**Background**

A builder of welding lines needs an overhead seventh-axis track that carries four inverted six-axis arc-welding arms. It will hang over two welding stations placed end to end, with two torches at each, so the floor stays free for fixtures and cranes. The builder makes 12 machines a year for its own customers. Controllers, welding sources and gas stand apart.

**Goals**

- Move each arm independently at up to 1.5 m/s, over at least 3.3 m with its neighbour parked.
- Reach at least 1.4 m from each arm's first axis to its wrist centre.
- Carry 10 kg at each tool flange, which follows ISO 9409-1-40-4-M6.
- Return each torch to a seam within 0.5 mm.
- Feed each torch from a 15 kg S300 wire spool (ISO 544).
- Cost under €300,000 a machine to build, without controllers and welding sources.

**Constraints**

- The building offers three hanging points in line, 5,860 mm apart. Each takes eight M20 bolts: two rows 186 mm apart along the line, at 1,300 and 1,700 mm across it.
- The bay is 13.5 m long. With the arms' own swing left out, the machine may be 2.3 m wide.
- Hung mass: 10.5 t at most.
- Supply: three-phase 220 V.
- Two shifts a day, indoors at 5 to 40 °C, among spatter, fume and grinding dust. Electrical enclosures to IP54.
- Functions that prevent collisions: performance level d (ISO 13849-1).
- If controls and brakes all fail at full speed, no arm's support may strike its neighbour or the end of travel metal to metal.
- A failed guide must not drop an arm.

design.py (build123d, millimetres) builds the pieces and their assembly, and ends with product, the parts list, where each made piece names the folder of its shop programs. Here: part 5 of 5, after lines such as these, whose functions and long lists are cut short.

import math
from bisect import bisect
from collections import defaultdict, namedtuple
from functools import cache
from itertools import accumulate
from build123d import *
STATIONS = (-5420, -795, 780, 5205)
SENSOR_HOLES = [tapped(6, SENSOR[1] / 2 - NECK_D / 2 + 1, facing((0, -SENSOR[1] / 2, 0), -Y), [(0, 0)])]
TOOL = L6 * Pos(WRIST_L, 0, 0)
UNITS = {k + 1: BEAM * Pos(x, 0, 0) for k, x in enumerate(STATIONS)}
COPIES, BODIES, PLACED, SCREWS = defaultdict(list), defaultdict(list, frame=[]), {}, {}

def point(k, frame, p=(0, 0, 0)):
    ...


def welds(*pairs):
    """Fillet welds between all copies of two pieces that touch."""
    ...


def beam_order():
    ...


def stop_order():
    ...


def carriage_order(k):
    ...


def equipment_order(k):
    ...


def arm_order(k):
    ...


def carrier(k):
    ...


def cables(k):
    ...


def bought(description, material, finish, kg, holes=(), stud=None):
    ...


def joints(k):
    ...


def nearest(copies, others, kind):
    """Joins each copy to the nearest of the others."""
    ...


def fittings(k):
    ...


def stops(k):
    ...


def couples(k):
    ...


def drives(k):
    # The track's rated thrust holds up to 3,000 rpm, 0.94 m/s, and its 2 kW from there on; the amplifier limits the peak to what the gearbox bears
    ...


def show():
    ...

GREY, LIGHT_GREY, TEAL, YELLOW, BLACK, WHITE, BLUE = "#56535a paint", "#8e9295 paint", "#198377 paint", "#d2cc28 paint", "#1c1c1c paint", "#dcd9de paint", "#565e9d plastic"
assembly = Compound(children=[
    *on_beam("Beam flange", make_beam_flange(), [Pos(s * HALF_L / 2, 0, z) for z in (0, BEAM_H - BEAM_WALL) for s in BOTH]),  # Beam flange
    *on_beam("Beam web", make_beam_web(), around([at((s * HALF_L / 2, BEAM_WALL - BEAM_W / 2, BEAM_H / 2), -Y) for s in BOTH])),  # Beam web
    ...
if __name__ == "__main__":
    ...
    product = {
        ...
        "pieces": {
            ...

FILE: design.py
            "Seam sensor": bought("laser seam sensor 24 V 5 W, bored for the torch neck", "aluminium", BLACK, 0.4, SENSOR_HOLES),
            "Sensor screw": {"bought": "ISO4026 M6x10"},
        },
        "bodies": BODIES,
        # All welds are MAG fillet welds; the beam's halves are butt-welded over the middle diaphragm.
        "joins": welds(("Beam flange", "Beam flange"), ("Beam web", "Beam web"), ("Diaphragm", "Beam flange"), ("Beam web", "Diaphragm"), ("Beam web", "Beam flange"),
                       ("Stop pad", "Beam flange"), ("End plate", "Beam web"), ("Rail pad", "Beam flange"), ("Rack pad", "Beam flange"), ("Switch cam", "Beam flange"),
                       ("Saddle", "Beam flange"), ("Beam gusset", "Beam web"), ("Beam gusset", "Saddle"), ("Bracket foot", "Beam web"), ("Bracket arm", "Bracket foot"),
                       ("Girder sole", "Girder foot"), ("Girder web", "Girder foot"), ("Girder end", "Girder web"), ("Girder top", "Girder web"),
                       ("Wide rib", "Girder web"), ("Wide rib", "Girder foot"), ("Narrow rib", "Girder web"), ("Narrow rib", "Girder foot"), ("Stop bar", "Stop foot"),
                       ("Side wall", "Deck"), ("End wall", "Deck"), ("Carriage rib", "Side wall"), ("Carriage rib", "Deck"), ("Sole", "Side wall"), ("Sole", "End wall"), ("Riser pad", "Sole"),
                       ("Short striker", "Sole"), ("Long striker", "Sole"), ("Long striker", "Deck"), ("Riser head", "Riser tube"), ("Riser foot", "Riser tube"),
                       ("Tow foot", "Tow arm"), ("Tow post", "Tow arm"), ("Rear tow head", "Tow post"), ("Front tow head", "Tow post"))
                 + nearest(COPIES["Rack dowel"], COPIES["Rack pad"], "press") + [join for k in UNITS for join in fittings(k)],
        "joints": [joint for k in UNITS for joint in joints(k)],
        "stops": [stop for k in UNITS for stop in stops(k)],
        "couples": [couple for k in UNITS for couple in couples(k)],
        "drives": [drive for k in UNITS for drive in drives(k)],
        "tools": [{"on": COPIES["Tool flange", k][0], "at": point(k, TOOL), "payload_kg": 10} for k in UNITS],
        # Electrics of each carriage. Its controller (three-phase 220 V, main switch and 32 A breaker), welder and gas bottle are left out; their leads come along the trough from a girder and end at the supply socket.
        #   Rails: 310 V DC link, seven servo amplifiers; 24 V from the controller, fused at 10 A; welding current 300 A at 29 V, which returns by the work's own lead; 6 V encoder battery.
        #   W1.1 brings phases and earth of the track, J1 and J2 to the terminal rail, W1.2 those of J3 to J6 with the brakes and 24 V, and W1.3 the encoder buses and inputs. W4.1 (phases) and W4.2 (the rest) go on to the arm's socket.
        #   W2 (50 mm2 round a gas hose) brings welding current and gas to the feeder, which takes its wire from the spool beside it; W6 (50 mm2 round the liner, in free air) takes all three to the torch.
        #   Earth: W12 to the beam and W11 to the carriage, each on a screw of its own, and a core of every motor's lead, which earths its link.
        #   Track motor 2 kW, 10 A rated and 20 A peak: amplifier 7, brake output 7, encoder input 7; W3.
        #   J1 1 kW, 6 and 18 A: amplifier, brake output and encoder input 1; W5.1. J2 2 kW, 10 and 30 A: channel 2; W5.2. J3 1 kW, 6 and 18 A: channel 3; W5.3.
        #   J4, J5 and J6 150 W, 1.6 and 5 A each: channels 4, 5 and 6; W5.4 to W5.6. The brakes are spring-set, 24 V, 3 A together.
        #   The battery feeds the encoders by W5.7; a lost zero is found again by docking the tool flange, with its pilot and dowel, on a mastering fixture.
        #   Feeder and its gas valve 24 V 4 A: welder interface; W7. Torch drive, seam sensor and collision sensor: 24 V and inputs 1 and 2; W7, W6, W6.1 and W6.2. Pump 24 V 1.7 A: output 1; W8.
        #   The limit board feeds both position switches and the gap sensor, fused at 0.5 A, and passes each of their outputs on its own track and core (W9, W10) to the controller's two-channel safe inputs.
        #   Off the short row of cams, or with its buffer within 1,000 of the neighbour's, closing at more than 250 mm/s trips the stop circuit; off the long row, or within 10 of that buffer, closing at all does. The pendant's release key then allows a jog back.
        #   The stop circuit also has the stop buttons of controller and pendant and the door of the cell's fence, and is linked to the neighbour's. It takes torque off all seven amplifiers, sets the brakes and stops the arc.
        "cables": [lead for k in UNITS for lead in cables(k) + carrier(k)],
        "order": beam_order() + [step for k in sorted(UNITS, key=lambda k: abs(STATIONS[k - 1])) for step in carriage_order(k)] + stop_order()
                 + [step for k in UNITS for step in equipment_order(k) + arm_order(k)],
        "show": show(),
        "stands": False,
        "mounted": COPIES["Girder foot"],
        "spec": {"grams": 8200000, "volts": 220},
    }
